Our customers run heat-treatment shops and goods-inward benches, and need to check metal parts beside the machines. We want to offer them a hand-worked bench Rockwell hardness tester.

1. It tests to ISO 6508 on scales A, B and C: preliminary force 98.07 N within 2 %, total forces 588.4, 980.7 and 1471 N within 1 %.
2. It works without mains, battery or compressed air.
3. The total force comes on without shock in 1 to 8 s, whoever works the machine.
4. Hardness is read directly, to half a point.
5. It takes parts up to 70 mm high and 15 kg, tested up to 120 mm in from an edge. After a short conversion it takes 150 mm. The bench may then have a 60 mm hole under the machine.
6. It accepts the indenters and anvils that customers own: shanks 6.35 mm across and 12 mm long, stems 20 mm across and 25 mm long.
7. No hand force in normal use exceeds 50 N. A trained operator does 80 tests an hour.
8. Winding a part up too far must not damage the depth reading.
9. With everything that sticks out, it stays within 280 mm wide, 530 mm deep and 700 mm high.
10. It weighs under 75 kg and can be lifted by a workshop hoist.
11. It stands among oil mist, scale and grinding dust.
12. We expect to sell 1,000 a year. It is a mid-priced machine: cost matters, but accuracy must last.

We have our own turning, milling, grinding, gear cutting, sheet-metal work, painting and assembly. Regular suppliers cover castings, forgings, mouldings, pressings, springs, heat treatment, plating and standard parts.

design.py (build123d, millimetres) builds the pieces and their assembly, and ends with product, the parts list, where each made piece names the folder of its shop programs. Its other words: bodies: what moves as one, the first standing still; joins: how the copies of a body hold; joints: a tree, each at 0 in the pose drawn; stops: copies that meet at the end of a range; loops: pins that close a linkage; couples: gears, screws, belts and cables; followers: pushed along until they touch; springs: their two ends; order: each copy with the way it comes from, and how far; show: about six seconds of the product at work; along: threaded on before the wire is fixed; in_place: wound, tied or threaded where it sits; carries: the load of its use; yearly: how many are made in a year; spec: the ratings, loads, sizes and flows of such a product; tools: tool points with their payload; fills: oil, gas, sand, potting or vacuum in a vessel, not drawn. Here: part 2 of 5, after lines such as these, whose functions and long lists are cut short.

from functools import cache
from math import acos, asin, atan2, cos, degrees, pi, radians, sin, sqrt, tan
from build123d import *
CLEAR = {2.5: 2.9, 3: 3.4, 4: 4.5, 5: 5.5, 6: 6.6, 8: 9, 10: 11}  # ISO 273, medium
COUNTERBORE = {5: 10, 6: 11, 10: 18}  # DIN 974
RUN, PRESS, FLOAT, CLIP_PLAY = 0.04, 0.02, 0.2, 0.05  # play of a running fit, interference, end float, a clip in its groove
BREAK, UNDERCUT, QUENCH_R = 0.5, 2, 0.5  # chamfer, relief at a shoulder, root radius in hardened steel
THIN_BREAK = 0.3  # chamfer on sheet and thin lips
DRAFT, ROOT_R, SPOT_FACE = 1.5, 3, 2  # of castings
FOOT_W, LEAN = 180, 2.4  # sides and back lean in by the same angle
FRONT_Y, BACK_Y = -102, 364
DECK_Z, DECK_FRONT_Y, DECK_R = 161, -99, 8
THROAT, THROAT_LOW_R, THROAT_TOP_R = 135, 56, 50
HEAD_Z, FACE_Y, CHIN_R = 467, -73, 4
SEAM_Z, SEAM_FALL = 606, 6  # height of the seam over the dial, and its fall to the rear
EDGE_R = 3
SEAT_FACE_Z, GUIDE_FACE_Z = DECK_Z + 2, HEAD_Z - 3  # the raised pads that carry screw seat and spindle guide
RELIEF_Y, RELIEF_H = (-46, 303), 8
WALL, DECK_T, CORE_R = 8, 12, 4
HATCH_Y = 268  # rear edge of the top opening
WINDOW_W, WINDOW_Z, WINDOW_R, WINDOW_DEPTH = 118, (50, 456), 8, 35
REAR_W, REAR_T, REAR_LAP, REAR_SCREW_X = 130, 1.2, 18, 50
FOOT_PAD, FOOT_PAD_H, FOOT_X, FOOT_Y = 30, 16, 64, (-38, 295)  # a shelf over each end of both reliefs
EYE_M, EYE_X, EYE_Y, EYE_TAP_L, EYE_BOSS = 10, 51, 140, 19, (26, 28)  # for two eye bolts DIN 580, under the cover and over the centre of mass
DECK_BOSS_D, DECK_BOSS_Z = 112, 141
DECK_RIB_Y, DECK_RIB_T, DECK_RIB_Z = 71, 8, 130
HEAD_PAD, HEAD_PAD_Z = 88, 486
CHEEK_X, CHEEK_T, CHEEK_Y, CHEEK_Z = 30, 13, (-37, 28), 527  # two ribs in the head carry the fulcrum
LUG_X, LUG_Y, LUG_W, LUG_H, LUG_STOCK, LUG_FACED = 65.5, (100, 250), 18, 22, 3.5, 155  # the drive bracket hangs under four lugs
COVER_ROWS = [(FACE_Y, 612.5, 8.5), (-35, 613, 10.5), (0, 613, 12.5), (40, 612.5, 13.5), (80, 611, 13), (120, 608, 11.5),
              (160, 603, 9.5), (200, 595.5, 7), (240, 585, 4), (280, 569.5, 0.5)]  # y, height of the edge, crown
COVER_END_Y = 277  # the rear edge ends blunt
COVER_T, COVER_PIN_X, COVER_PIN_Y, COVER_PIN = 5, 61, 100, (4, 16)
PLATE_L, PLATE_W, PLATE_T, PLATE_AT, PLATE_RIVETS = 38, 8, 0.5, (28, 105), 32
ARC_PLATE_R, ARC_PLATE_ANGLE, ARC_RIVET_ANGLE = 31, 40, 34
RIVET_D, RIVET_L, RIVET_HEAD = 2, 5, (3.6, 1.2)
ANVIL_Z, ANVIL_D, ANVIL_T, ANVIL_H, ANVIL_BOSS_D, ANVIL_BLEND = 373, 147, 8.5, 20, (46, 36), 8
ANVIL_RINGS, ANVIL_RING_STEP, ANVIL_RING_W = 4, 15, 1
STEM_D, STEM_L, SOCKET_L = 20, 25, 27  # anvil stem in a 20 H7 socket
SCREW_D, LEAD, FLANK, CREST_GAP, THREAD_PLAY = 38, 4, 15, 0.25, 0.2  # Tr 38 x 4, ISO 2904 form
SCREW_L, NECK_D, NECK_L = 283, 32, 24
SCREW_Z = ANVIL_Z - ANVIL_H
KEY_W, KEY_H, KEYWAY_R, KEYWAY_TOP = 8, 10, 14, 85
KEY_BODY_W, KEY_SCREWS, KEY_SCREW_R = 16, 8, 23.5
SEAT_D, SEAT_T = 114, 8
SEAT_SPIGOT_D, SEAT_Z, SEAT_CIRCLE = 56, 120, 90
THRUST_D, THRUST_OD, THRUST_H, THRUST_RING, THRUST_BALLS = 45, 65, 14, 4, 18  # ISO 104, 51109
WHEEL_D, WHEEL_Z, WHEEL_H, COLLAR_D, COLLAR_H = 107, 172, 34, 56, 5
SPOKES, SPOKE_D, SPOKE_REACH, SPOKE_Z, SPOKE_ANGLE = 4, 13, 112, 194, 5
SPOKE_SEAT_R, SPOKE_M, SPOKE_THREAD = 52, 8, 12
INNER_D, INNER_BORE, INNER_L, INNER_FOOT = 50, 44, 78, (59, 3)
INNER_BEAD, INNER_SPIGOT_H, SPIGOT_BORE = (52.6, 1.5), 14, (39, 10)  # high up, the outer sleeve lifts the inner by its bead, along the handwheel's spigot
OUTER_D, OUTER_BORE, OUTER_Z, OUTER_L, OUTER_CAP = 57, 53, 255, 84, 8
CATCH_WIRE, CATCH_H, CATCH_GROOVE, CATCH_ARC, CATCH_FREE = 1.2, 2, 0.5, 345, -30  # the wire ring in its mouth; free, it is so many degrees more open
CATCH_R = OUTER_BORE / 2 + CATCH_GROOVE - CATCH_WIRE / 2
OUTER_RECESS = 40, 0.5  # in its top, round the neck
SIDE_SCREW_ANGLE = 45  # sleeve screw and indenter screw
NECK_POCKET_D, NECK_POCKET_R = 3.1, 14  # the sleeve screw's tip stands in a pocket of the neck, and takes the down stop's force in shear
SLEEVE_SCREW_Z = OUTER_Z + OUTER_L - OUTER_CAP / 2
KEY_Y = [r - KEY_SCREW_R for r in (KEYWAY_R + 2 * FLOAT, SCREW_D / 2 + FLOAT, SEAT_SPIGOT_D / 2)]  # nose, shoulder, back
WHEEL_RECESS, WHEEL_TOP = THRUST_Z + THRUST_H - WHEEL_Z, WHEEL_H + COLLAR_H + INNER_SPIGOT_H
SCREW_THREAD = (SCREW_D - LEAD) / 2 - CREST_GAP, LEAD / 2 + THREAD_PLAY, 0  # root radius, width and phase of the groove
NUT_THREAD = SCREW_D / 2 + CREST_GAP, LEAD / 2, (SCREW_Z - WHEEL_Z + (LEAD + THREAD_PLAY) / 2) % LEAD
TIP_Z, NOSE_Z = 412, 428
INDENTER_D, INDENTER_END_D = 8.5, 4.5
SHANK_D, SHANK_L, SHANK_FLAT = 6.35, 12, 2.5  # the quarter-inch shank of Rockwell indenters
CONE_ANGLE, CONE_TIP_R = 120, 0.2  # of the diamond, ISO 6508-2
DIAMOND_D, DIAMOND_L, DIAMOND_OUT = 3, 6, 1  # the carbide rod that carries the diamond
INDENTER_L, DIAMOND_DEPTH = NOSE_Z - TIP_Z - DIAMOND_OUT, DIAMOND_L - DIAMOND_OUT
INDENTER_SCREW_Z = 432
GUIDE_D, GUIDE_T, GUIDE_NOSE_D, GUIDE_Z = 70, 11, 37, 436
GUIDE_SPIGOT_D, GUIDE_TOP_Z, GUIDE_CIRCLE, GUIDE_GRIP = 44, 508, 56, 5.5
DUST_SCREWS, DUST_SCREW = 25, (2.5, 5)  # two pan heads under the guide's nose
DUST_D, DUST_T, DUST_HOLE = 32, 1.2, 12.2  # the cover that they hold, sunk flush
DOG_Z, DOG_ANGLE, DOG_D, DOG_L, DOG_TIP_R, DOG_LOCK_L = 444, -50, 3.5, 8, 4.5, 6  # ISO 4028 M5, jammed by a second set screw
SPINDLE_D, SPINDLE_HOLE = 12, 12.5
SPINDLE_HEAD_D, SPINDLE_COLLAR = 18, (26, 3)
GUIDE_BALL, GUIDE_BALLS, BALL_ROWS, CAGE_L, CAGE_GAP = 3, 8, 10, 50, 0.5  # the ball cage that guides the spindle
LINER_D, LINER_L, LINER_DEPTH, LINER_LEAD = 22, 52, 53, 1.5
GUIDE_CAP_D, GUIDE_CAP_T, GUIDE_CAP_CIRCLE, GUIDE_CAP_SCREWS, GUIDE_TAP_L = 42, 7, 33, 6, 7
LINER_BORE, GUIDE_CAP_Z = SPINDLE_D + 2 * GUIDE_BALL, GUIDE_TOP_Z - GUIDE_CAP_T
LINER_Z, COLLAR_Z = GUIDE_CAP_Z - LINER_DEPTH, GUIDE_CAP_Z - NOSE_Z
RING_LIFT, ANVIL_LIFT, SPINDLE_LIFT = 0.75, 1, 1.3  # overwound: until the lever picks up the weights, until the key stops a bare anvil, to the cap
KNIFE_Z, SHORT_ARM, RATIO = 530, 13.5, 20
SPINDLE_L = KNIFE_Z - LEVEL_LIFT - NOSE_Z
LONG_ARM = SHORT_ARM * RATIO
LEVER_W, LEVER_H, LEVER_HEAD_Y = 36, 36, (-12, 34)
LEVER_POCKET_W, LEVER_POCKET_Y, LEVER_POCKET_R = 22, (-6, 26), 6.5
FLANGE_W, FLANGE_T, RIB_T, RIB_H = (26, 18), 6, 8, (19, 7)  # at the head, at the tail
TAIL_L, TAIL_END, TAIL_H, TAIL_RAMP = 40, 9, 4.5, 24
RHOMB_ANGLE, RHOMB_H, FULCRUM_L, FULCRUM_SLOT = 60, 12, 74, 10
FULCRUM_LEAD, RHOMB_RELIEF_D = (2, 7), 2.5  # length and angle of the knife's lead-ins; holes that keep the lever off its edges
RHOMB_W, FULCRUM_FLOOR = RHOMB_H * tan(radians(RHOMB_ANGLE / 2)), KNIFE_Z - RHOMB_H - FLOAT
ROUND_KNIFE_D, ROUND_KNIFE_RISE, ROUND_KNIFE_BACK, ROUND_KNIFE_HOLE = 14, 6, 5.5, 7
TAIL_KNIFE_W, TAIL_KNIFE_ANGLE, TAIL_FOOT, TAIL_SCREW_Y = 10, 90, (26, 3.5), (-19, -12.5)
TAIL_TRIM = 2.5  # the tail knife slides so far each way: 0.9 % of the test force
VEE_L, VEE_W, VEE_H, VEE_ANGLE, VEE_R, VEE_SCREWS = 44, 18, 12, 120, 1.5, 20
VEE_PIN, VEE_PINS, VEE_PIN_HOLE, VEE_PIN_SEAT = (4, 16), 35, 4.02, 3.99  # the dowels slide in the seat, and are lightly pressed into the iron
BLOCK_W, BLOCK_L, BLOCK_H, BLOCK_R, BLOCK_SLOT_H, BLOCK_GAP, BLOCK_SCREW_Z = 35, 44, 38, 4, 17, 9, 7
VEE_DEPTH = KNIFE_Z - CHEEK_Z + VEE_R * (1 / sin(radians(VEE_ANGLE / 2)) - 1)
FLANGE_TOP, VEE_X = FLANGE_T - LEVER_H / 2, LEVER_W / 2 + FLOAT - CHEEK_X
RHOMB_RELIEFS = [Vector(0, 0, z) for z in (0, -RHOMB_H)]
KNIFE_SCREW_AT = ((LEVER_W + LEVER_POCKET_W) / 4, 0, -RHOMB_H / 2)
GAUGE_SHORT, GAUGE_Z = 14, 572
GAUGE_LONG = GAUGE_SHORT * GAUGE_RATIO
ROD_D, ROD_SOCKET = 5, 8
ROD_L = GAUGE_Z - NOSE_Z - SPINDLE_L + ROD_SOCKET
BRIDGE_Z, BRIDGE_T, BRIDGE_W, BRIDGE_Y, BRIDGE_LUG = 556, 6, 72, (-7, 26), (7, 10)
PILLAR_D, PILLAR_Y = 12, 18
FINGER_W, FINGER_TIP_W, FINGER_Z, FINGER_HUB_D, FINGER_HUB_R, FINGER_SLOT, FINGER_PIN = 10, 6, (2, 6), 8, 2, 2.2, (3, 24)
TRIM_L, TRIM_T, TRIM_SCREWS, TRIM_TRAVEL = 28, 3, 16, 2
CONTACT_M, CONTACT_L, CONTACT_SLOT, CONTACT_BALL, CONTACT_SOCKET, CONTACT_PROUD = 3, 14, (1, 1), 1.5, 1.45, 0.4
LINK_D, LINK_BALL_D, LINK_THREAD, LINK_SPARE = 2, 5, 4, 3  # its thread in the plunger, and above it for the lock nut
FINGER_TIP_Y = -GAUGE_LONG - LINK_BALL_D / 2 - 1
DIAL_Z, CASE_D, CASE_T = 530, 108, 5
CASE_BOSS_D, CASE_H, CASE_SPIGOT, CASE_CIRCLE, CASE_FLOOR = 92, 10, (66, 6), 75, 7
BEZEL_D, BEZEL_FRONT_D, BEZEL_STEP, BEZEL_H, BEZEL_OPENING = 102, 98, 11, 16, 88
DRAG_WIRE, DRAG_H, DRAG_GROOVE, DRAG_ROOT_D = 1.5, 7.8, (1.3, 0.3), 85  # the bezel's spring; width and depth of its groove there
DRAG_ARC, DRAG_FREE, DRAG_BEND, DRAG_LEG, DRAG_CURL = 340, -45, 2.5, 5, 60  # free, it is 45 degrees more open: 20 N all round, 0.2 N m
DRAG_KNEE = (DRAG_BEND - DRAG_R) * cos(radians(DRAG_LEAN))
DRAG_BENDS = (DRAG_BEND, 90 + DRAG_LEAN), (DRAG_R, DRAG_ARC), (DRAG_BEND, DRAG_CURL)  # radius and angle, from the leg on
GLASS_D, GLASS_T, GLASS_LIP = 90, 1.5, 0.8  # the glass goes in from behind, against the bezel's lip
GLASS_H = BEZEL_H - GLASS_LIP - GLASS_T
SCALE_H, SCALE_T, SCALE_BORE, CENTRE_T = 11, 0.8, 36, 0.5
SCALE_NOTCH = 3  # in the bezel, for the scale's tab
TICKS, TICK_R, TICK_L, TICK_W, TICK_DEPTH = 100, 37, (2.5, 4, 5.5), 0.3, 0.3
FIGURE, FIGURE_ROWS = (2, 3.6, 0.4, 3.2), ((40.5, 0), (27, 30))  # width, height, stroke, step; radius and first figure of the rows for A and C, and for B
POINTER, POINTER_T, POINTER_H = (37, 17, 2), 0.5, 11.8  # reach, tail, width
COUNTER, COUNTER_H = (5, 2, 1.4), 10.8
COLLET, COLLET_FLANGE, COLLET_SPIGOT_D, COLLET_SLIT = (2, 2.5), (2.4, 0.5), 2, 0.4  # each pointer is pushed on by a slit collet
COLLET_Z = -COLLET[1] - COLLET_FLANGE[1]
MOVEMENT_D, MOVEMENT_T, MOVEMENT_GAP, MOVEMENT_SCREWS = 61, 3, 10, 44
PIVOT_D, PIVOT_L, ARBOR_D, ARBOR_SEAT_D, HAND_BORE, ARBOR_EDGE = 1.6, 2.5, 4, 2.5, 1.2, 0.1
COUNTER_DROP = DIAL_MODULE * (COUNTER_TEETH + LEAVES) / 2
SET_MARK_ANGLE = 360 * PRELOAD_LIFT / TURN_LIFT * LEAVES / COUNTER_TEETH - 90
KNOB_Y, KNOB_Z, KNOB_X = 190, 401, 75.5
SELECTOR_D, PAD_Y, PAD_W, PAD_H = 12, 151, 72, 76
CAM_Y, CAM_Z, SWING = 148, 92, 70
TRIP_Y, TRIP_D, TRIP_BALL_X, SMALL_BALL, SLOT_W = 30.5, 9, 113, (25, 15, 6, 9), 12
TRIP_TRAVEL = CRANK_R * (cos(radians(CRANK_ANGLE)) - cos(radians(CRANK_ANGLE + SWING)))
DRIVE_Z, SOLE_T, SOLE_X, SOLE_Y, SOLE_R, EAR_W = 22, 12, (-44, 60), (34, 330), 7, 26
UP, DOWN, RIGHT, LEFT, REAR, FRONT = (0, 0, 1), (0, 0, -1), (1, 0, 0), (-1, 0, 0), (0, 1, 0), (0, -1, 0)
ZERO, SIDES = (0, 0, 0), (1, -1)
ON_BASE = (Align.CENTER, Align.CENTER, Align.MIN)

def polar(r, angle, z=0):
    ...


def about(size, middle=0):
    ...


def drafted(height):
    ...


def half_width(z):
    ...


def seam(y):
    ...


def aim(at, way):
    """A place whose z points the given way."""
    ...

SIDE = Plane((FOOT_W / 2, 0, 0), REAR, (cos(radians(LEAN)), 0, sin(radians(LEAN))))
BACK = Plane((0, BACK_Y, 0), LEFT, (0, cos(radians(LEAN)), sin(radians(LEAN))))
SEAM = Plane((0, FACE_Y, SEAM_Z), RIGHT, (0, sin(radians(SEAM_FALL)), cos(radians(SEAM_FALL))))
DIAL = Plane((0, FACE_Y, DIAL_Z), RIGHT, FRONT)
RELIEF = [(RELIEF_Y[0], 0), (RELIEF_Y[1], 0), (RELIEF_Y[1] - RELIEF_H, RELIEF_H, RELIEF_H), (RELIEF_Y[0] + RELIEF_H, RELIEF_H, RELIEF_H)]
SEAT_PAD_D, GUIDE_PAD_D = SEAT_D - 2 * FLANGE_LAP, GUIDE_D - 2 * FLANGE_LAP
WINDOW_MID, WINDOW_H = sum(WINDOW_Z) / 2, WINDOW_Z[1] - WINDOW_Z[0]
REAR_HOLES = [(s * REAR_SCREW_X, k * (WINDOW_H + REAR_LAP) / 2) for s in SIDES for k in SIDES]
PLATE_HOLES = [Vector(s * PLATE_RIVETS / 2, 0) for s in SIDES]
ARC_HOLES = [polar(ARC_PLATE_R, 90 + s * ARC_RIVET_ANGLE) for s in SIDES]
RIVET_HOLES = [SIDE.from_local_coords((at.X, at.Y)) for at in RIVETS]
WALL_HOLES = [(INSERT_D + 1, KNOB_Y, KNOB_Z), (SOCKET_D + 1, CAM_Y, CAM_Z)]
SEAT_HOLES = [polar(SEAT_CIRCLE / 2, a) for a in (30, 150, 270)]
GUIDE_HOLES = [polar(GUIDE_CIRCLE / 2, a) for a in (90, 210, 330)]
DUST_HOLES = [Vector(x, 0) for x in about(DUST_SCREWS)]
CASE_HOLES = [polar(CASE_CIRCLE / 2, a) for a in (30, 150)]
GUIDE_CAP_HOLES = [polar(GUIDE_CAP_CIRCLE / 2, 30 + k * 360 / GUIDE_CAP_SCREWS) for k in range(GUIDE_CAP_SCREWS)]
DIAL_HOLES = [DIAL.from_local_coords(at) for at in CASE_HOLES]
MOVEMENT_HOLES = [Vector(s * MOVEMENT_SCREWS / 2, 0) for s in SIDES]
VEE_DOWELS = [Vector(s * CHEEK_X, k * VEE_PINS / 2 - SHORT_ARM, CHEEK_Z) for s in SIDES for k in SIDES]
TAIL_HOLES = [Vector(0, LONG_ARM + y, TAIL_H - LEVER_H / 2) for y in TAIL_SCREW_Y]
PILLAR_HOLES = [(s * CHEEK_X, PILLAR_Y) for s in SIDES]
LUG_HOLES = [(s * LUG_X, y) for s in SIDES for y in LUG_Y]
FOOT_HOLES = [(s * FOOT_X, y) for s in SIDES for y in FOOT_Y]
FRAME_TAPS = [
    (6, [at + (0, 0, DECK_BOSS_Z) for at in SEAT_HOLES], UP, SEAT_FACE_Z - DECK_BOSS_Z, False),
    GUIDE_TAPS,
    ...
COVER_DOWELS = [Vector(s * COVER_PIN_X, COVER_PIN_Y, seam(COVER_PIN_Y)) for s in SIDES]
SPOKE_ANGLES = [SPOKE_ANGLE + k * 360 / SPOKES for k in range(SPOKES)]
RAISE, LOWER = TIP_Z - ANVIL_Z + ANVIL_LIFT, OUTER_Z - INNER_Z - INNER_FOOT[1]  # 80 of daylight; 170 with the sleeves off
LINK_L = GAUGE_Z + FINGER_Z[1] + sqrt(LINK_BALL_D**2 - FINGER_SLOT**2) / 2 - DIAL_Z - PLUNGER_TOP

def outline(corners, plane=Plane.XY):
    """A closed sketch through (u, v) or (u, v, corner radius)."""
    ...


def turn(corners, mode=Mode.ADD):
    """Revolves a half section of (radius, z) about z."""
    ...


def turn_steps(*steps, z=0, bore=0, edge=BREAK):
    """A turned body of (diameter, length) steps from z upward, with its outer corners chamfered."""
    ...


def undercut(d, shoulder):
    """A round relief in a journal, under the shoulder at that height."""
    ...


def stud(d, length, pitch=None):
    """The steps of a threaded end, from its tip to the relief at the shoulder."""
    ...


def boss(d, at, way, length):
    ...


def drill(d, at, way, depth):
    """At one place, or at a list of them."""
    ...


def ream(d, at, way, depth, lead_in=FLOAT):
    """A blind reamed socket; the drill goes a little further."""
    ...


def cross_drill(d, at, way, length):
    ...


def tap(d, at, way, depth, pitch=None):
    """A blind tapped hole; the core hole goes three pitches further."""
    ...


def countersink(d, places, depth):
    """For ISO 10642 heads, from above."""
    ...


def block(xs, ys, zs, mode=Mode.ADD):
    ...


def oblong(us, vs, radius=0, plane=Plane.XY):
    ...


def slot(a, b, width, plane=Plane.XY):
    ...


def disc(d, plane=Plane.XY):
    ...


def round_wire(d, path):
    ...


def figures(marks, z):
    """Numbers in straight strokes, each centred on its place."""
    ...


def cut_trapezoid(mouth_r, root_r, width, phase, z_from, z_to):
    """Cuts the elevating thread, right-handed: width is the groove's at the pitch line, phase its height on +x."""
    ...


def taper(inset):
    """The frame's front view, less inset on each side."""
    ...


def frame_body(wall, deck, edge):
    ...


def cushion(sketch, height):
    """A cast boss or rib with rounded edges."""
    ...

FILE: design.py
def frame_core(stock=0):
    """The room in the frame, less its pads, lugs, bosses and ribs; stock stands on those that are milled"""
    with BuildPart() as hatch:
        block(about(FOOT_W), (0, HATCH_Y), (DIAL_Z, SEAM_Z))
        extrude(taper(WALL), amount=2 * BACK_Y, both=True, mode=Mode.INTERSECT)
        fillet(hatch.faces().sort_by(Axis.Y)[-1].edges().group_by(Axis.Z)[1], CORE_R)
    feet = [slot((x, y), (2 * x, y), FOOT_PAD, Plane.XY.offset(RELIEF_H)) for x, y in FOOT_HOLES]
    under_seam = Plane((0, EYE_Y, seam(EYE_Y)), RIGHT, SEAM.z_dir).offset(-EYE_BOSS[1])
    eyes = [slot((s * EYE_X, 0), (2 * s * EYE_X, 0), EYE_BOSS[0], under_seam) for s in SIDES]
    lugs = [slot((x, y), (2 * x, y), LUG_W, Plane.XY.offset(DRIVE_Z + SOLE_T - LUG_STOCK)) for x, y in LUG_HOLES]
    cheeks = [oblong(about(CHEEK_T, s * CHEEK_X), CHEEK_Y, EDGE_R, Plane.XY.offset(HEAD_Z)) for s in SIDES]
    bosses = [*(cushion(foot, FOOT_PAD_H) for foot in feet),
              *(cushion(lug, LUG_H + LUG_STOCK) for lug in lugs),
              *(cushion(eye, EYE_BOSS[1] + WALL) for eye in eyes),
              cushion(disc(DECK_BOSS_D, Plane.XY.offset(DECK_BOSS_Z)), DECK_Z - DECK_BOSS_Z),
              cushion(oblong(about(FOOT_W), about(DECK_RIB_T, DECK_RIB_Y), 0, Plane.XY.offset(DECK_RIB_Z)), DECK_Z - DECK_RIB_Z),
              cushion(oblong(about(HEAD_PAD), about(HEAD_PAD), 3 * CORE_R, Plane.XY.offset(HEAD_Z)), HEAD_PAD_Z - HEAD_Z),
              *(extrude(cheek, CHEEK_Z + stock - HEAD_Z) for cheek in cheeks),
              extrude(oblong(about(PAD_W), about(PAD_H, KNOB_Z), 2 * CORE_R, Plane.XZ.offset(-PAD_Y - stock)), PAD_Y + stock - THROAT)]
    with BuildPart() as core:
        add(frame_body(WALL, DECK_T, CORE_R))
        add(hatch.part)
        for body in bosses:
            add(body, mode=Mode.SUBTRACT)
            fillet(core.edges(Select.NEW), ROOT_R)
    return core.part


def make_frame():
    """Grey iron, cast on one core, filled and painted; two eye bolts in its seam lift the machine."""
    with BuildPart() as frame:
        add(frame_body(0, 0, EDGE_R))
        add(frame_core(), mode=Mode.SUBTRACT)
        split(bisect_by=Plane.XY)
        split(bisect_by=SEAM, keep=Keep.BOTTOM)
        # pads on the deck and under the head
        boss(SEAT_PAD_D, (0, 0, DECK_Z), UP, SEAT_FACE_Z - DECK_Z)
        boss(GUIDE_PAD_D, (0, 0, HEAD_Z), DOWN, HEAD_Z - GUIDE_FACE_Z)
        # relief between the feet; the skin's lower edge is broken all round
        extrude(outline(RELIEF, Plane.YZ), amount=FOOT_W, both=True, mode=Mode.SUBTRACT)
        skin, low = frame_body(0, 0, EDGE_R).shell(), frame.edges().filter_by_position(Axis.Z, -BREAK, RELIEF_H + BREAK)
        chamfer([e for e in low if skin.distance_to(e @ 0.5) < FLOAT], BREAK)
        # rear window, and the faces under the lugs
        extrude(oblong(about(WINDOW_W), WINDOW_Z, WINDOW_R, Plane.XZ.offset(-BACK_Y)), amount=WINDOW_DEPTH, mode=Mode.SUBTRACT)
        for y in LUG_Y:
            block(about(LUG_FACED), about(2 * LUG_W, y), (DRIVE_Z, DRIVE_Z + SOLE_T), Mode.SUBTRACT)
        # screw seat and spindle guide, bored in line; fulcrum slots and the knife seats' dowels; dial
        drill(SEAT_SPIGOT_D, (0, 0, SEAT_FACE_Z), DOWN, SEAT_FACE_Z - DECK_BOSS_Z)
        drill(GUIDE_SPIGOT_D, (0, 0, GUIDE_FACE_Z), UP, HEAD_PAD_Z + ROOT_R - GUIDE_FACE_Z)
        block(about(HEAD_PAD), about(FULCRUM_SLOT, -SHORT_ARM), (FULCRUM_FLOOR, CHEEK_Z), Mode.SUBTRACT)
        drill(VEE_PIN_SEAT, VEE_DOWELS, DOWN, VEE_PIN[1] / 2 + 2)
        drill(CASE_SPIGOT[0], DIAL.origin, REAR, WALL)
        drill(CLEAR[4], DIAL_HOLES, REAR, WALL)
        # right wall: two shafts, the loading handle's slot, rivets
        for d, y, z in WALL_HOLES:
            drill(d, (half_width(z) + 1, y, z), LEFT, WALL + 2)
        gate = slot((TRIP_Y - TRIP_TRAVEL, CAM_Z), (TRIP_Y, CAM_Z), SLOT_W, Plane.YZ.offset(FOOT_W / 2))
        extrude(gate, amount=-2 * WALL, mode=Mode.SUBTRACT)
        drill(RIVET_D, RIVET_HOLES, -SIDE.z_dir, RIVET_L + 1)
        # cover dowels and tapped holes
        drill(COVER_PIN[0], [at + UP for at in COVER_DOWELS], DOWN, COVER_PIN[1] / 2 + 1)
        for d, places, way, depth, blind in FRAME_TAPS:
            (tap if blind else drill)(d, places, way, depth if blind else depth + 1)
    return frame.part


def crown(drop):
    """The cover's crowned top, lofted wider than the frame, and lowered by drop."""
    with BuildPart() as body:
        for y, edge, rise in COVER_ROWS:
            half, reach = half_width(edge), half_width(HEAD_Z)
            radius = (half**2 + rise**2) / (2 * rise)
            top = edge + rise - drop
            end = top - radius + sqrt(radius**2 - reach**2)
            with BuildSketch(Plane.XZ.offset(-y)):
                with BuildLine():
                    ThreePointArc((reach, end), (0, top), (-reach, end))
                    Polyline((-reach, end), (-reach, DIAL_Z), (reach, DIAL_Z), (reach, end))
                make_face()
        loft()
    return body.part


def cover_body():
    with BuildPart() as body:
        add(crown(0))
        extrude(taper(0), amount=2 * BACK_Y, both=True, mode=Mode.INTERSECT)
        split(bisect_by=Plane((0, FACE_Y, SEAM_Z - COVER_T), z_dir=(0, cos(radians(DRAFT)), -sin(radians(DRAFT)))))
        fillet([e for e in body.edges() if e.center().Z > SEAM_Z - COVER_T / 2], EDGE_R)  # round the crown, and down both front corners
        split(bisect_by=Plane((0, COVER_END_Y, seam(COVER_END_Y)), z_dir=-BACK.z_dir))
    return body.part


def cover_room():
    with BuildPart() as room:
        add(crown(COVER_T))
        extrude(taper(WALL), amount=2 * BACK_Y, both=True, mode=Mode.INTERSECT)
        split(bisect_by=Plane((0, FACE_Y + WALL, SEAM_Z), z_dir=SEAM.y_dir))
        fillet(room.faces().sort_by(Axis.Z)[-1].edges().sort_by(Axis.Y)[:-1], EDGE_R)
    return room.part


def make_top_cover():
    """Cast aluminium; it lies on the seam, on two dowels."""
    with BuildPart() as cover:
        add(cover_body())
        split(bisect_by=SEAM)
        add(cover_room(), mode=Mode.SUBTRACT)
        drill(COVER_PIN[0] + FLOAT, [at + DOWN for at in COVER_DOWELS], UP, COVER_PIN[1] / 2 + 2)
    return cover.part


def rear_blank():
    with BuildPart() as cover:
        with BuildSketch():
            RectangleRounded(REAR_W, WINDOW_H + 2 * REAR_LAP, WINDOW_R)
            with Locations(*REAR_HOLES):
                Circle(CLEAR[4] / 2, mode=Mode.SUBTRACT)
        extrude(amount=REAR_T)
    return cover.part


def make_rear_cover():
    """It comes off for service, so its rim is broken on both faces"""
    with BuildPart() as cover:
        add(rear_blank())
        chamfer([e for face in cover.faces().filter_by(Axis.Z) for e in face.outer_wire().edges()], THIN_BREAK)
    return cover.part


def make_loading_plate():
    with BuildPart() as plate:
        with BuildSketch():
            RectangleRounded(PLATE_L, PLATE_W, BREAK)
            with Locations(*PLATE_HOLES):
                Circle((RIVET_D + FLOAT) / 2, mode=Mode.SUBTRACT)
        extrude(amount=PLATE_T)
    return plate.part


def make_unloading_plate():
    with BuildPart() as plate:
        with BuildSketch() as blank:
            Circle(ARC_PLATE_R + PLATE_W / 2)
            Circle(ARC_PLATE_R - PLATE_W / 2, mode=Mode.SUBTRACT)
            Polygon((0, 0), *(polar(2 * ARC_PLATE_R, 90 - s * ARC_PLATE_ANGLE) for s in SIDES), align=None, mode=Mode.INTERSECT)
            fillet(blank.vertices(), BREAK)
            with Locations(*ARC_HOLES):
                Circle((RIVET_D + FLOAT) / 2, mode=Mode.SUBTRACT)
        extrude(amount=PLATE_T)
    return plate.part


# ================================================================ elevating unit
def make_screw_seat():
    """Guides the screw on its crests and carries the thrust bearing."""
    foot = SEAT_Z - SEAT_FACE_Z
    with BuildPart() as seat:
        turn_steps((SEAT_SPIGOT_D - RUN, -foot), (SEAT_D, SEAT_T), (THRUST_D - RUN, THRUST_RING), z=foot, bore=SCREW_D, edge=1)
        block(about(KEY_BODY_W), (0, SEAT_SPIGOT_D), (foot, foot + KEY_H), Mode.SUBTRACT)
        tap(4, [(x, KEY_SCREW_R, foot + KEY_H) for x in about(KEY_SCREWS)], UP, 8)
        countersink(6, [at + (0, 0, SEAT_T) for at in SEAT_HOLES], SEAT_T)
    return seat.part


def key_nose():
    width = KEY_W - RUN
    return slot((0, width / 2), (0, KEY_H - width / 2), width, Plane.XZ.offset(-KEY_Y[1]))


def make_screw_key():
    nose, shoulder, back = KEY_Y
    with BuildPart() as key:
        block(about(KEY_BODY_W - RUN), (shoulder, back), (0, KEY_H))
        extrude(key_nose(), amount=shoulder - nose)
        drill(CLEAR[4], [(x, 0, 0) for x in about(KEY_SCREWS)], UP, KEY_H)
    return key.part


def screw_blank():
    with BuildPart() as screw:
        turn_steps((SCREW_D - RUN, SCREW_L - NECK_L), (NECK_D - RUN, NECK_L), z=-SCREW_L, edge=1)
        ream(STEM_D, (0, 0, 0), DOWN, SOCKET_L, BREAK)
    return screw.part


def keyway():
    """Its lower end stops the screw"""
    return slot((0, SEAT_Z - RAISE - SCREW_Z + KEY_W / 2), (0, -KEYWAY_TOP), KEY_W, Plane.XZ.offset(-KEYWAY_R))


def make_elevating_screw():
    with BuildPart() as screw:
        add(screw_blank())
        cut_trapezoid(SCREW_D / 2 + CREST_GAP, *SCREW_THREAD, -SCREW_L, -NECK_L)
        extrude(keyway(), amount=-KEY_W, mode=Mode.SUBTRACT)
        drill(NECK_POCKET_D, polar(NECK_POCKET_R, SIDE_SCREW_ANGLE, SLEEVE_SCREW_Z - SCREW_Z), polar(1, SIDE_SCREW_ANGLE), NECK_D)
    return screw.part


def wheel_blank():
    with BuildPart() as wheel:
        turn_steps((WHEEL_D, WHEEL_H), (COLLAR_D, COLLAR_H), (INNER_BORE - FLOAT, INNER_SPIGOT_H), bore=SCREW_D - LEAD, edge=1)
        drill(SPIGOT_BORE[0], (0, 0, WHEEL_TOP), DOWN, SPIGOT_BORE[1])
        seat, ledge = (THRUST_OD - PRESS) / 2, WHEEL_RECESS - THRUST_RING
        turn([(0, 0), (seat + 1, 0), (seat + 1, ledge - 1), (seat, ledge), (seat, WHEEL_RECESS), (0, WHEEL_RECESS)], Mode.SUBTRACT)
        # both ends of the thread are countersunk
        with Locations(aim((0, 0, WHEEL_RECESS), UP), aim((0, 0, WHEEL_TOP - SPIGOT_BORE[1]), DOWN)):
            Cone(SCREW_D / 2, SCREW_D / 2 - LEAD, LEAD, align=ON_BASE, mode=Mode.SUBTRACT)
    return wheel.part


def make_handwheel():
    """The elevating nut; its skirt shrouds the thrust bearing."""
    with BuildPart() as wheel:
        add(wheel_blank())
        for angle in SPOKE_ANGLES:
            seat = polar(SPOKE_SEAT_R, angle, SPOKE_Z - WHEEL_Z)
            drill(SPOKE_D + FLOAT, seat, polar(1, angle), SPOKE_D)
            tap(SPOKE_M, seat, polar(-1, angle), SPOKE_THREAD + 2)
        cut_trapezoid((SCREW_D - LEAD) / 2 - CREST_GAP, *NUT_THREAD, WHEEL_RECESS, WHEEL_TOP - SPIGOT_BORE[1])
    return wheel.part


def make_spoke():
    length = SPOKE_REACH - SPOKE_SEAT_R
    with BuildPart() as spoke:
        turn([(0, 0), (SPOKE_D / 2, 0), (SPOKE_D / 2, length, EDGE_R), (0, length)])
        turn_steps(*stud(SPOKE_M, SPOKE_THREAD), (SPOKE_D - 1, 2), z=-SPOKE_THREAD)
    return spoke.part


def make_inner_sleeve():
    bead, under = INNER_BEAD[0] / 2, INNER_L - INNER_BEAD[1]
    with BuildPart() as sleeve:
        turn_steps(INNER_FOOT, (INNER_D, INNER_L - INNER_FOOT[1]), bore=INNER_BORE, edge=0.8)
        turn([(INNER_BORE / 2, under), (bead, under), (bead, INNER_L - BREAK), (bead - BREAK, INNER_L), (INNER_BORE / 2, INNER_L)])
    return sleeve.part


def make_outer_sleeve():
    r = OUTER_BORE / 2
    with BuildPart() as sleeve:
        turn([(r + BREAK, 0), (OUTER_D / 2, 0, BREAK), (OUTER_D / 2, OUTER_L, 2), (NECK_D / 2, OUTER_L),
              (NECK_D / 2, OUTER_L - OUTER_CAP), (r, OUTER_L - OUTER_CAP), (r, BREAK)])
        cross_drill(OUTER_BORE + 2 * CATCH_GROOVE, (0, 0, CATCH_H), UP, CATCH_WIRE + CLIP_PLAY)
        drill(OUTER_RECESS[0], (0, 0, OUTER_L), DOWN, OUTER_RECESS[1])
        drill(3, (0, 0, SLEEVE_SCREW_Z - OUTER_Z), RIGHT, OUTER_D)
    return sleeve.part


def make_sleeve_ring():
    """Sprung into the outer sleeve's mouth, it catches the inner sleeve's bead"""
    with BuildPart() as ring:
        with BuildLine() as way:
            CenterArc((0, 0), CATCH_R, 0, CATCH_ARC)
        round_wire(CATCH_WIRE, way.wire())
    return ring.part


def make_anvil():
    """The large flat anvil, with rings to centre the specimen by; over 58 HRC, as ASTM E18 asks."""
    stem, rim, under = (STEM_D - RUN) / 2, ANVIL_D / 2, ANVIL_H - ANVIL_T
    with BuildPart() as anvil:
        turn([(0, -STEM_L), (stem - 1, -STEM_L), (stem, 1 - STEM_L), (stem, 0), (ANVIL_BOSS_D[1] / 2, 0),
              (ANVIL_BOSS_D[0] / 2, under, ANVIL_BLEND), (rim, under, 1), (rim, ANVIL_H, 1), (0, ANVIL_H)])
        undercut(STEM_D, 0)
        for k in range(1, ANVIL_RINGS + 1):
            inner, outer = about(ANVIL_RING_W, k * ANVIL_RING_STEP)
            turn([(inner, ANVIL_H), (k * ANVIL_RING_STEP, ANVIL_H - ANVIL_RING_W / 2), (outer, ANVIL_H)], Mode.SUBTRACT)
    return anvil.part


def make_thrust_washer():
    with BuildPart() as washer:
        turn_steps((THRUST_OD, THRUST_RING), bore=THRUST_D)
    return washer.part


def make_thrust_race():
    """Housing washer, cage and balls of the 51109."""
    with BuildPart() as race:
        turn_steps((THRUST_OD, THRUST_RING), z=THRUST_H - THRUST_RING, bore=THRUST_D + 2)
        turn_steps((THRUST_OD - 2, 2), z=THRUST_H / 2 - 1, bore=THRUST_D + 2, edge=0)
        ball = (THRUST_H - 2 * THRUST_RING + BREAK) / 2
        with Locations((0, 0, THRUST_RING + ball)), PolarLocations((THRUST_D + THRUST_OD) / 4, THRUST_BALLS):
            Sphere(ball)
    return race.part


# ================================================================ spindle
def make_spindle_guide():
    """With liner, ball cage, spindle and cap it is a cartridge, which goes into the head from below."""
    nose, top, seat = Vector(0, 0, GUIDE_Z - GUIDE_FACE_Z), GUIDE_CAP_Z - GUIDE_FACE_Z, LINER_D / 2
    with BuildPart() as guide:
        turn_steps((GUIDE_NOSE_D, GUIDE_FACE_Z - GUIDE_T - GUIDE_Z), (GUIDE_D, GUIDE_T), (GUIDE_SPIGOT_D - RUN, HEAD_PAD_Z - GUIDE_FACE_Z),
                   (GUIDE_CAP_D, GUIDE_CAP_Z - HEAD_PAD_Z), z=nose.Z, bore=SPINDLE_HOLE, edge=0.8)
        turn([(0, top - LINER_DEPTH), (seat, top - LINER_DEPTH), (seat, top - 1), (seat + BREAK, top), (0, top)], Mode.SUBTRACT)
        tap(3, [at + (0, 0, top) for at in GUIDE_CAP_HOLES], DOWN, GUIDE_TAP_L)
        for at in GUIDE_HOLES:
            drill(CLEAR[5], at, DOWN, GUIDE_T)
            drill(COUNTERBORE[5], at - (0, 0, GUIDE_GRIP), DOWN, GUIDE_T)
        drill(5, (0, 0, DOG_Z - GUIDE_FACE_Z), polar(1, DOG_ANGLE), GUIDE_NOSE_D)
        drill(DUST_D + BREAK, nose, UP, DUST_T)
        tap(DUST_SCREW[0], [nose + at + (0, 0, DUST_T) for at in DUST_HOLES], UP, DUST_SCREW[1])
    return guide.part


def make_dust_cover():
    """Centred on the spindle without touching it, it keeps grit from the ball cage."""
    with BuildPart() as cover:
        with BuildSketch():
            Circle(DUST_D / 2)
            Circle(DUST_HOLE / 2, mode=Mode.SUBTRACT)
            with Locations(*DUST_HOLES):
                Circle(CLEAR[DUST_SCREW[0]] / 2, mode=Mode.SUBTRACT)
        extrude(amount=DUST_T)
    return cover.part


def make_guide_liner():
    """The hardened outer race of the spindle's balls; it is bonded in, since a press fit would close its bore on them"""
    with BuildPart() as liner:
        turn_steps((LINER_D - RUN, LINER_L), bore=LINER_BORE)
        with Locations(aim(ZERO, UP), aim((0, 0, LINER_L), DOWN)):
            Cone(LINER_BORE / 2 + BREAK, LINER_BORE / 2, LINER_LEAD, align=ON_BASE, mode=Mode.SUBTRACT)
    return liner.part


def make_ball_cage():
    """Brass, with its balls staked in staggered rows. It rises by half the spindle's lift"""
    rows = [Pos(0, 0, (k + 0.5) * CAGE_L / BALL_ROWS) * Rot(0, 0, k % 2 * 180 / GUIDE_BALLS) for k in range(BALL_ROWS)]
    with BuildPart() as cage:
        turn_steps((LINER_BORE - 2 * CAGE_GAP, CAGE_L), bore=SPINDLE_D + 2 * CAGE_GAP)
        with Locations(*rows), PolarLocations((SPINDLE_D + GUIDE_BALL) / 2, GUIDE_BALLS, 90 / GUIDE_BALLS):
            Sphere(GUIDE_BALL / 2, rotation=(0, 0, 90))
    return cage.part


def make_guide_cap():
    """Closes the cartridge, and stops the spindle's collar before the dial's plunger reaches its end"""
    with BuildPart() as cap:
        turn_steps((GUIDE_CAP_D, GUIDE_CAP_T), bore=SPINDLE_HEAD_D + 1)
        drill(SPINDLE_COLLAR[0] + 1, (0, 0, 0), UP, SPINDLE_COLLAR[1] + SPINDLE_LIFT)
        countersink(3, [at + (0, 0, GUIDE_CAP_T) for at in GUIDE_CAP_HOLES], GUIDE_CAP_T)
    return cap.part


def dog_slot():
    """It keeps the spindle from turning; the dog meets neither end"""
    floor = Plane(polar(DOG_TIP_R - BREAK, DOG_ANGLE, DOG_Z - NOSE_Z), polar(1, DOG_ANGLE + 90), polar(1, DOG_ANGLE))
    return slot((0, -SPINDLE_LIFT - BREAK), (0, BREAK), DOG_D + 2 * FLOAT, floor)


def make_spindle():
    """Hardened and ground on stem, nose and head; the round knife bears on its head. Idle, its collar rests on the guide."""
    (collar_d, collar_t), head = SPINDLE_COLLAR, SPINDLE_HEAD_D / 2
    with BuildPart() as spindle:
        turn_steps((SPINDLE_D, COLLAR_Z), (collar_d, collar_t), (SPINDLE_HEAD_D, SPINDLE_L - COLLAR_Z - collar_t))
        fillet(spindle.edges().sort_by_distance((0, head, COLLAR_Z + collar_t))[0], QUENCH_R)
        undercut(SPINDLE_D, COLLAR_Z)
        ream(SHANK_D, (0, 0, 0), UP, SHANK_L + BREAK)
        drill(2.5, (0, 0, INDENTER_SCREW_Z - NOSE_Z), polar(1, SIDE_SCREW_ANGLE), SPINDLE_D)
        drill(ROD_D, (0, 0, SPINDLE_L), DOWN, ROD_SOCKET)
        extrude(dog_slot(), amount=SPINDLE_D, mode=Mode.SUBTRACT)
    return spindle.part


def make_indenter():
    """Its shoulder bears on the spindle's nose, and a screw on the flat keeps it in. Its maker laps the set diamond true to shank and shoulder."""
    shank, r, end = (SHANK_D - PRESS) / 2, INDENTER_D / 2, INDENTER_END_D / 2
    with BuildPart() as indenter:
        turn([(0, -SHANK_L), (shank - BREAK, -SHANK_L), (shank, BREAK - SHANK_L), (shank, 0), (r, 0), (r, INDENTER_L - r + end), (end, INDENTER_L), (0, INDENTER_L)])
        undercut(2 * shank, 0)
        block((SHANK_FLAT, r), about(SHANK_D), (-SHANK_L, -UNDERCUT / 2), Mode.SUBTRACT)
        drill(DIAMOND_D, (0, 0, INDENTER_L), DOWN, DIAMOND_DEPTH)
    return indenter.part


def make_diamond_tip():
    """A diamond on a carbide rod, ground and lapped to the Rockwell cone; the origin is its lowest point."""
    r, half = DIAMOND_D / 2, radians(CONE_ANGLE / 2)
    apex = CONE_TIP_R * (1 - 1 / sin(half))
    rim = apex + r / tan(half)
    with BuildSketch(Plane.XZ) as section:
        add(outline([(0, apex, CONE_TIP_R), (r, rim), (r, DIAMOND_L), (-r, DIAMOND_L), (-r, rim)]))
        split(bisect_by=Plane.YZ)
    with BuildPart() as tip:
        revolve(section.sketch, Axis.Z)
    return tip.part


# ================================================================ main lever
def rhombus(grow=0):
    """The fulcrum knife's section, with its edge at the origin."""
    return outline([(0, 0), (-(RHOMB_W + grow) / 2, -RHOMB_H / 2), (0, -RHOMB_H), ((RHOMB_W + grow) / 2, -RHOMB_H / 2)], Plane.YZ)


def lever_casting(width):
    """A head of that width and a tapering tee beam, with draft from the sole up."""
    sole, (front, rear), lean, end = -LEVER_H / 2, LEVER_HEAD_Y, drafted(LEVER_H), LONG_ARM + TAIL_END
    tees = []
    for y, flange, rib in zip((rear - EDGE_R, end), FLANGE_W, RIB_H):
        half = [(flange / 2, sole, 0), (flange / 2 - drafted(FLANGE_T), FLANGE_TOP, 1.5), (RIB_T / 2, FLANGE_TOP, ROOT_R), (RIB_T / 2 - drafted(rib), FLANGE_TOP + rib, 2)]
        tees.append(outline(half + [(-x, z, r) for x, z, r in half[::-1]], Plane.XZ.offset(-y)))
    ramp = [(end - TAIL_L - TAIL_RAMP, 0), (end - TAIL_L - ROOT_R, FLANGE_TOP + 1, 3 * ROOT_R), (end - 1, FLANGE_TOP + 1), (end + BREAK, 2 * sole), (end + BREAK, 0)]
    with BuildPart() as casting:
        extrude(outline([(front, sole), (rear, sole), (rear - lean, -sole, EDGE_R), (front + lean, -sole, EDGE_R)], Plane.YZ), amount=width / 2, both=True)
        loft(tees, ruled=True)
        fillet([e for e in casting.edges() if abs(e.center().Y - rear) < 1 and abs(e.center().X) < FLANGE_W[0] / 2 and sole + 1 < e.center().Z < FLANGE_TOP + RIB_H[0]], ROOT_R)
        extrude(outline(ramp, Plane.YZ), amount=width, both=True, mode=Mode.SUBTRACT)
    return casting.part


def lever_pocket():
    return oblong(about(LEVER_POCKET_W), LEVER_POCKET_Y, LEVER_POCKET_R)


def round_knife_hole():
    """Its flat top takes the load, and sets the round knife's edge plumb under its axis."""
    with BuildSketch(Plane((0, SHORT_ARM, ROUND_KNIFE_RISE), REAR, RIGHT)) as sketch:
        Circle(ROUND_KNIFE_D / 2)
        with Locations((0, ROUND_KNIFE_BACK)):
            Rectangle(ROUND_KNIFE_D, ROUND_KNIFE_D, align=(Align.CENTER, Align.MIN), mode=Mode.SUBTRACT)
    return sketch.sketch


def tail_groove():
    """The tail knife slides in it, square to the lever."""
    return slot((0, LONG_ARM - TAIL_FOOT[0] - TAIL_TRIM), (0, LONG_ARM + TAIL_END + 1), TAIL_KNIFE_W, Plane.XY.offset(TAIL_H - LEVER_H / 2))


def make_main_lever():
    """Ductile iron; the head is milled hollow round the spindle, and grips the fulcrum knife by its flanks only."""
    sole = -LEVER_H / 2
    with BuildPart() as lever:
        add(lever_casting(LEVER_W))
        extrude(tail_groove(), amount=LEVER_H, mode=Mode.SUBTRACT)
        extrude(lever_pocket(), amount=LEVER_H, both=True, mode=Mode.SUBTRACT)
        extrude(rhombus(), amount=LEVER_W, both=True, mode=Mode.SUBTRACT)
        for at in RHOMB_RELIEFS:
            cross_drill(RHOMB_RELIEF_D, at, RIGHT, LEVER_W)
        extrude(round_knife_hole(), amount=LEVER_W, both=True, mode=Mode.SUBTRACT)
        drill(3, KNIFE_SCREW_AT, FRONT, -LEVER_HEAD_Y[0])
        drill(3, TAIL_HOLES, DOWN, TAIL_H)
    return lever.part


def make_fulcrum_knife():
    """Either end leads it into the lever without shaving the hole."""
    lead, angle = FULCRUM_LEAD
    with BuildPart() as knife:
        extrude(rhombus(PRESS), amount=FULCRUM_L / 2 - lead, both=True)
        for end in knife.faces().filter_by(Axis.X):
            extrude(end, amount=lead, taper=angle)
    return knife.part

def make_round_knife():
    """A round bar with a flat back, ground to a 90 degree edge in the middle; the measuring rod passes through it."""
    reach = ROUND_KNIFE_D
    with BuildPart() as waste:
        for angle in (-45, -135):
            flat = Plane(polar(ROUND_KNIFE_RISE / sqrt(2), angle), UP, polar(1, angle + 90))
            extrude(oblong(about(LEVER_POCKET_W - 2 * BREAK), (0, reach), QUENCH_R, flat), amount=reach, both=True)
    with BuildPart() as knife:
        turn_steps((ROUND_KNIFE_D + 2 * PRESS, LEVER_W), z=-LEVER_W / 2)
        add(waste.part, mode=Mode.SUBTRACT)
        block(about(reach), (ROUND_KNIFE_BACK + PRESS, reach), about(LEVER_W), Mode.SUBTRACT)
        cross_drill(ROUND_KNIFE_HOLE, (0, 0, 0), REAR, 2 * reach)
    return knife.part


def tail_knife_side(stock=0):
    """An edge on a long foot; stock stands on the sole and on both flanks."""
    half, slope, sole, (length, thick) = TAIL_KNIFE_W / 2, radians(TAIL_KNIFE_ANGLE / 2), TAIL_H - LEVER_H / 2, TAIL_FOOT
    edge = stock / sin(slope)
    eaves = edge - half / tan(slope)
    return outline([(-length, sole - stock), (half, sole - stock), (half, eaves), (0, edge), (-half, eaves), (-half, sole + thick, 2), (-length, sole + thick)], Plane.YZ)


def tail_knife_slot():
    return slot((0, TAIL_SCREW_Y[0] - TAIL_TRIM), (0, TAIL_SCREW_Y[1] + TAIL_TRIM), CLEAR[3])


def make_tail_knife():
    """It is slid along the lever until a load cell shows the test force, and clamped by two screws; the weights' pilot is moved with it."""
    with BuildPart() as knife:
        extrude(tail_knife_side(), amount=(TAIL_KNIFE_W - RUN) / 2, both=True)
        extrude(tail_knife_slot(), amount=-LEVER_H, mode=Mode.SUBTRACT)
    return knife.part


def make_knife_seat():
    """A hardened vee with a ground round root, which the fulcrum presses up into; two dowels keep it in line with its twin, and its inner face locates the lever."""
    mouth = VEE_DEPTH * tan(radians(VEE_ANGLE / 2))
    with BuildPart() as seat:
        extrude(oblong((VEE_X, VEE_X + VEE_W), about(VEE_L), 2), amount=VEE_H)
        extrude(outline([(-mouth, 0), (mouth, 0), (0, VEE_DEPTH, VEE_R)], Plane.YZ), amount=VEE_W, both=True, mode=Mode.SUBTRACT)
        for y in about(VEE_SCREWS):
            drill(CLEAR[5], (0, y, 0), UP, VEE_H)
        drill(VEE_PIN_HOLE, [(0, y, 0) for y in about(VEE_PINS)], UP, VEE_H)
    return seat.part


def make_adjusting_block():
    gap = BLOCK_GAP / 2
    with BuildPart() as rider:
        extrude(outline([(-BLOCK_L / 2, 0), (BLOCK_L / 2, 0), (BLOCK_L / 2, BLOCK_H, BLOCK_R), (-BLOCK_L / 2, BLOCK_H, BLOCK_R)], Plane.YZ), amount=BLOCK_W / 2, both=True)
        half = [(gap + ROOT_R, 0), (gap, ROOT_R), (gap, BLOCK_SLOT_H)]
        extrude(outline(half + [(-x, z) for x, z in half[::-1]], Plane.XZ), amount=BLOCK_L, both=True, mode=Mode.SUBTRACT)
        cross_drill(5, (0, 0, BLOCK_SCREW_Z), RIGHT, BLOCK_W)
    return rider.part


# ================================================================ depth gauge
def make_measuring_rod():
    with BuildPart() as rod:
        turn_steps((ROD_D - RUN, ROD_L), edge=0.3)
    return rod.part


def make_gauge_pillar():
    with BuildPart() as pillar:
        turn_steps((PILLAR_D, BRIDGE_Z - CHEEK_Z), bore=CLEAR[5])
    return pillar.part


def make_gauge_bracket():
    pivot, (thick, wide) = GAUGE_Z - BRIDGE_Z, BRIDGE_LUG
    with BuildPart() as bracket:
        extrude(oblong(about(BRIDGE_W), BRIDGE_Y, 4), amount=BRIDGE_T)
        for s in SIDES:
            extrude(oblong(about(thick, s * (FINGER_W + FLOAT + thick) / 2), about(wide, GAUGE_SHORT), 1), amount=pivot + wide / 2)
        cross_drill(FINGER_PIN[0] - PRESS, (0, GAUGE_SHORT, pivot), RIGHT, BRIDGE_W)
        drill(ROD_D + 1, (0, 0, 0), UP, BRIDGE_T)
        for x, y in PILLAR_HOLES:
            drill(CLEAR[5], (x, y, 0), UP, BRIDGE_T)
    return bracket.part


def finger_plan():
    half = [(FINGER_W / 2, FINGER_HUB_D / 2), (FINGER_W / 2, -GAUGE_SHORT - TRIM_L / 2 - TRIM_TRAVEL), (FINGER_TIP_W / 2, FINGER_TIP_Y)]
    return outline(half + [(-x, y) for x, y in half[::-1]], Plane.XY.offset(FINGER_Z[0]))


def finger_slots():
    """The fork for the connecting rod, and the contact screw's way."""
    return slot((0, FINGER_TIP_Y), (0, LINK_D - GAUGE_LONG), FINGER_SLOT), slot(*((0, y) for y in about(TRIM_TRAVEL, -GAUGE_SHORT)), CONTACT_M + 1)


def make_measuring_lever():
    """Multiplies the spindle's lift by five; its forked tip lifts the connecting rod."""
    hub = FINGER_HUB_D / 2
    with BuildPart() as lever:
        extrude(finger_plan(), amount=FINGER_Z[1] - FINGER_Z[0])
        eye = outline([(-hub, -hub, FINGER_HUB_R), (hub, -hub, FINGER_HUB_R), (hub, FINGER_Z[0]), (-hub, FINGER_Z[0])], Plane.YZ)
        extrude(eye, amount=FINGER_W / 2, both=True)
        cross_drill(FINGER_PIN[0] + RUN, (0, 0, 0), RIGHT, FINGER_W)
        for opening in finger_slots():
            extrude(opening, amount=FINGER_Z[1], mode=Mode.SUBTRACT)
        drill(3, [(0, y, 0) for y in about(TRIM_SCREWS, -GAUGE_SHORT)], UP, FINGER_Z[1])
    return lever.part


def make_adjusting_plate():
    """Slides on the measuring lever to set its short arm, and so the reading."""
    with BuildPart() as plate:
        with BuildSketch():
            RectangleRounded(FINGER_W, TRIM_L, 1)
            Circle(CONTACT_M / 2, mode=Mode.SUBTRACT)
            with GridLocations(0, TRIM_SCREWS, 1, 2):
                SlotCenterToCenter(TRIM_TRAVEL, CLEAR[3], rotation=90, mode=Mode.SUBTRACT)
        extrude(amount=TRIM_T)
    return plate.part


def make_contact_screw():
    """A hard ball is pressed into its nose, and rocks on the measuring rod; the origin is under the ball."""
    with BuildPart() as screw:
        turn_steps((CONTACT_M, CONTACT_L - CONTACT_PROUD), z=CONTACT_PROUD, edge=0.3)
        drill(CONTACT_SOCKET, (0, 0, 0), UP, CONTACT_BALL)
        block(about(CONTACT_M), about(CONTACT_SLOT[0]), (CONTACT_L - CONTACT_SLOT[1], CONTACT_L), Mode.SUBTRACT)
    return screw.part


def make_connecting_rod():
    with BuildPart() as rod:
        turn_steps((LINK_D, LINK_THREAD + LINK_L), z=-LINK_THREAD, edge=0.3)
        with Locations((0, 0, LINK_L)):
            Sphere(LINK_BALL_D / 2)
    return rod.part


# ================================================================ dial
def make_dial_case():
    """Two screws from inside the head hold it, so the dial goes on and comes off closed."""
    spigot, r, root = (CASE_SPIGOT[0] - FLOAT) / 2, (CASE_BOSS_D - 2 * RUN) / 2, DRAG_ROOT_D / 2
    low, high = about(DRAG_WIRE + FLOAT / 2, DRAG_H)
    with BuildPart() as case:
        turn([(0, CASE_FLOOR), (MOVEMENT_D / 2 + FLOAT, CASE_FLOOR), (MOVEMENT_D / 2 + FLOAT, -CASE_SPIGOT[1]), (spigot, -CASE_SPIGOT[1], BREAK), (spigot, 0),
              (CASE_D / 2, 0), (CASE_D / 2, CASE_T, EDGE_R), (r, CASE_T), (r, low), (root, low), (root, high), (r, high), (r, CASE_H, BREAK), (0, CASE_H)])
        for y in (0, -COUNTER_DROP):
            drill(3, (0, y, 0), UP, CASE_H)
        countersink(3, [at + (0, 0, CASE_H) for at in MOVEMENT_HOLES], CASE_H)
        drill(4, CASE_HOLES, UP, CASE_H)
        drill(DRAG_WIRE + CLIP_PLAY, (0, -r, DRAG_H), REAR, r - root + DRAG_LEG + 1)
    return case.part


def make_bezel():
    """Turns on the case against a wire spring, and pulls off over the pointer. It carries the glass, and takes the scale round by its tab."""
    back, r, rim, front = CASE_T + FLOAT, CASE_BOSS_D / 2, BEZEL_D / 2, BEZEL_FRONT_D / 2
    seat, lip, lip_h = GLASS_D / 2 + FLOAT, BEZEL_OPENING / 2, GLASS_H + GLASS_T
    with BuildPart() as bezel:
        turn([(r + BREAK, back), (rim, back, 1), (rim, BEZEL_STEP, 2), (front, BEZEL_STEP), (front, BEZEL_H, EDGE_R), (lip + THIN_BREAK, BEZEL_H),
              (lip, BEZEL_H - THIN_BREAK), (lip, lip_h), (seat, lip_h), (seat, SCALE_H), (r, SCALE_H), (r, back + 1)])
        cross_drill(CASE_BOSS_D + 2 * DRAG_GROOVE[1], (0, 0, DRAG_H), UP, DRAG_GROOVE[0])
        drill(SCALE_NOTCH, (0, r, 0), UP, SCALE_H)
    return bezel.part


def make_scale_ring():
    """A hundred divisions, each one Rockwell point; the figures rise clockwise."""
    with BuildPart() as ring:
        with BuildSketch():
            Circle((CASE_BOSS_D - FLOAT) / 2)
            with Locations((0, CASE_BOSS_D / 2)):
                Circle((SCALE_NOTCH - FLOAT) / 2)
            Circle(SCALE_BORE / 2, mode=Mode.SUBTRACT)
        extrude(amount=SCALE_T)
        with BuildSketch(Plane.XY.offset(SCALE_T)):
            for length, every in zip(TICK_L, (1, 5, 10)):
                with PolarLocations(TICK_R - length / 2, TICKS // every, 90):
                    Rectangle(length, TICK_W)
        extrude(amount=-TICK_DEPTH, mode=Mode.SUBTRACT)
        marks = [(Rot(0, 0, -point * 360 / TICKS) * Pos(0, r), first + point) for r, first in FIGURE_ROWS for point in range(0, TICKS, 10)]
        extrude(figures(marks, SCALE_T), amount=TICK_DEPTH, dir=DOWN, mode=Mode.SUBTRACT)
    return ring.part


def make_centre_face():
    """The fixed middle of the dial; its mark is where the counter stands at the preliminary force."""
    with BuildPart() as face:
        with BuildSketch():
            Circle(SCALE_BORE / 2 - BREAK)
            with Locations((0, 0), (0, -COUNTER_DROP)):
                Circle(COLLET_FLANGE[0] / 2 + FLOAT, mode=Mode.SUBTRACT)
        extrude(amount=CENTRE_T)
        with BuildSketch(Plane.XY.offset(CENTRE_T)):
            with Locations((0, -COUNTER_DROP)), PolarLocations(COUNTER[0] + TICK_L[0] / 2, 1, SET_MARK_ANGLE):
                Rectangle(TICK_L[0], TICK_W)
        extrude(amount=-TICK_DEPTH, mode=Mode.SUBTRACT)
    return face.part


def hand(reach, tail, width):
    with BuildPart() as pointer:
        with BuildSketch():
            Polygon((-width / 2, -tail), (width / 2, -tail), (TICK_W, reach), (-TICK_W, reach), align=None)
            Circle(width + FLOAT)
            Circle(COLLET_SPIGOT_D / 2, mode=Mode.SUBTRACT)
        extrude(amount=POINTER_T)
    return pointer.part


def make_pointer():
    return hand(*POINTER)


def make_counter_pointer():
    return hand(*COUNTER)


def make_pointer_collet():
    with BuildPart() as collet:
        turn_steps(COLLET, COLLET_FLANGE, (COLLET_SPIGOT_D + 2 * PRESS, POINTER_T), z=COLLET_Z, bore=HAND_BORE, edge=0)
        block(about(COLLET[0]), about(COLLET_SLIT), (COLLET_Z, -COLLET_FLANGE[1] - FLOAT), Mode.SUBTRACT)
    return collet.part


def make_dial_glass():
    with BuildPart() as glass:
        Cylinder(GLASS_D / 2, GLASS_T, align=ON_BASE)
    return glass.part


def make_bezel_spring():
    """An open ring that presses outward into the bezel's groove. Its leg stands in the case, and its other end curls in"""
    with BuildPart() as spring:
        with BuildLine() as way:
            last = Line((0, DRAG_KNEE + DRAG_LEG), (0, DRAG_KNEE))
            for radius, angle in DRAG_BENDS:
                last = JernArc(last @ 1, last % 1, radius, angle)
        round_wire(DRAG_WIRE, way.wire())
    return spring.part
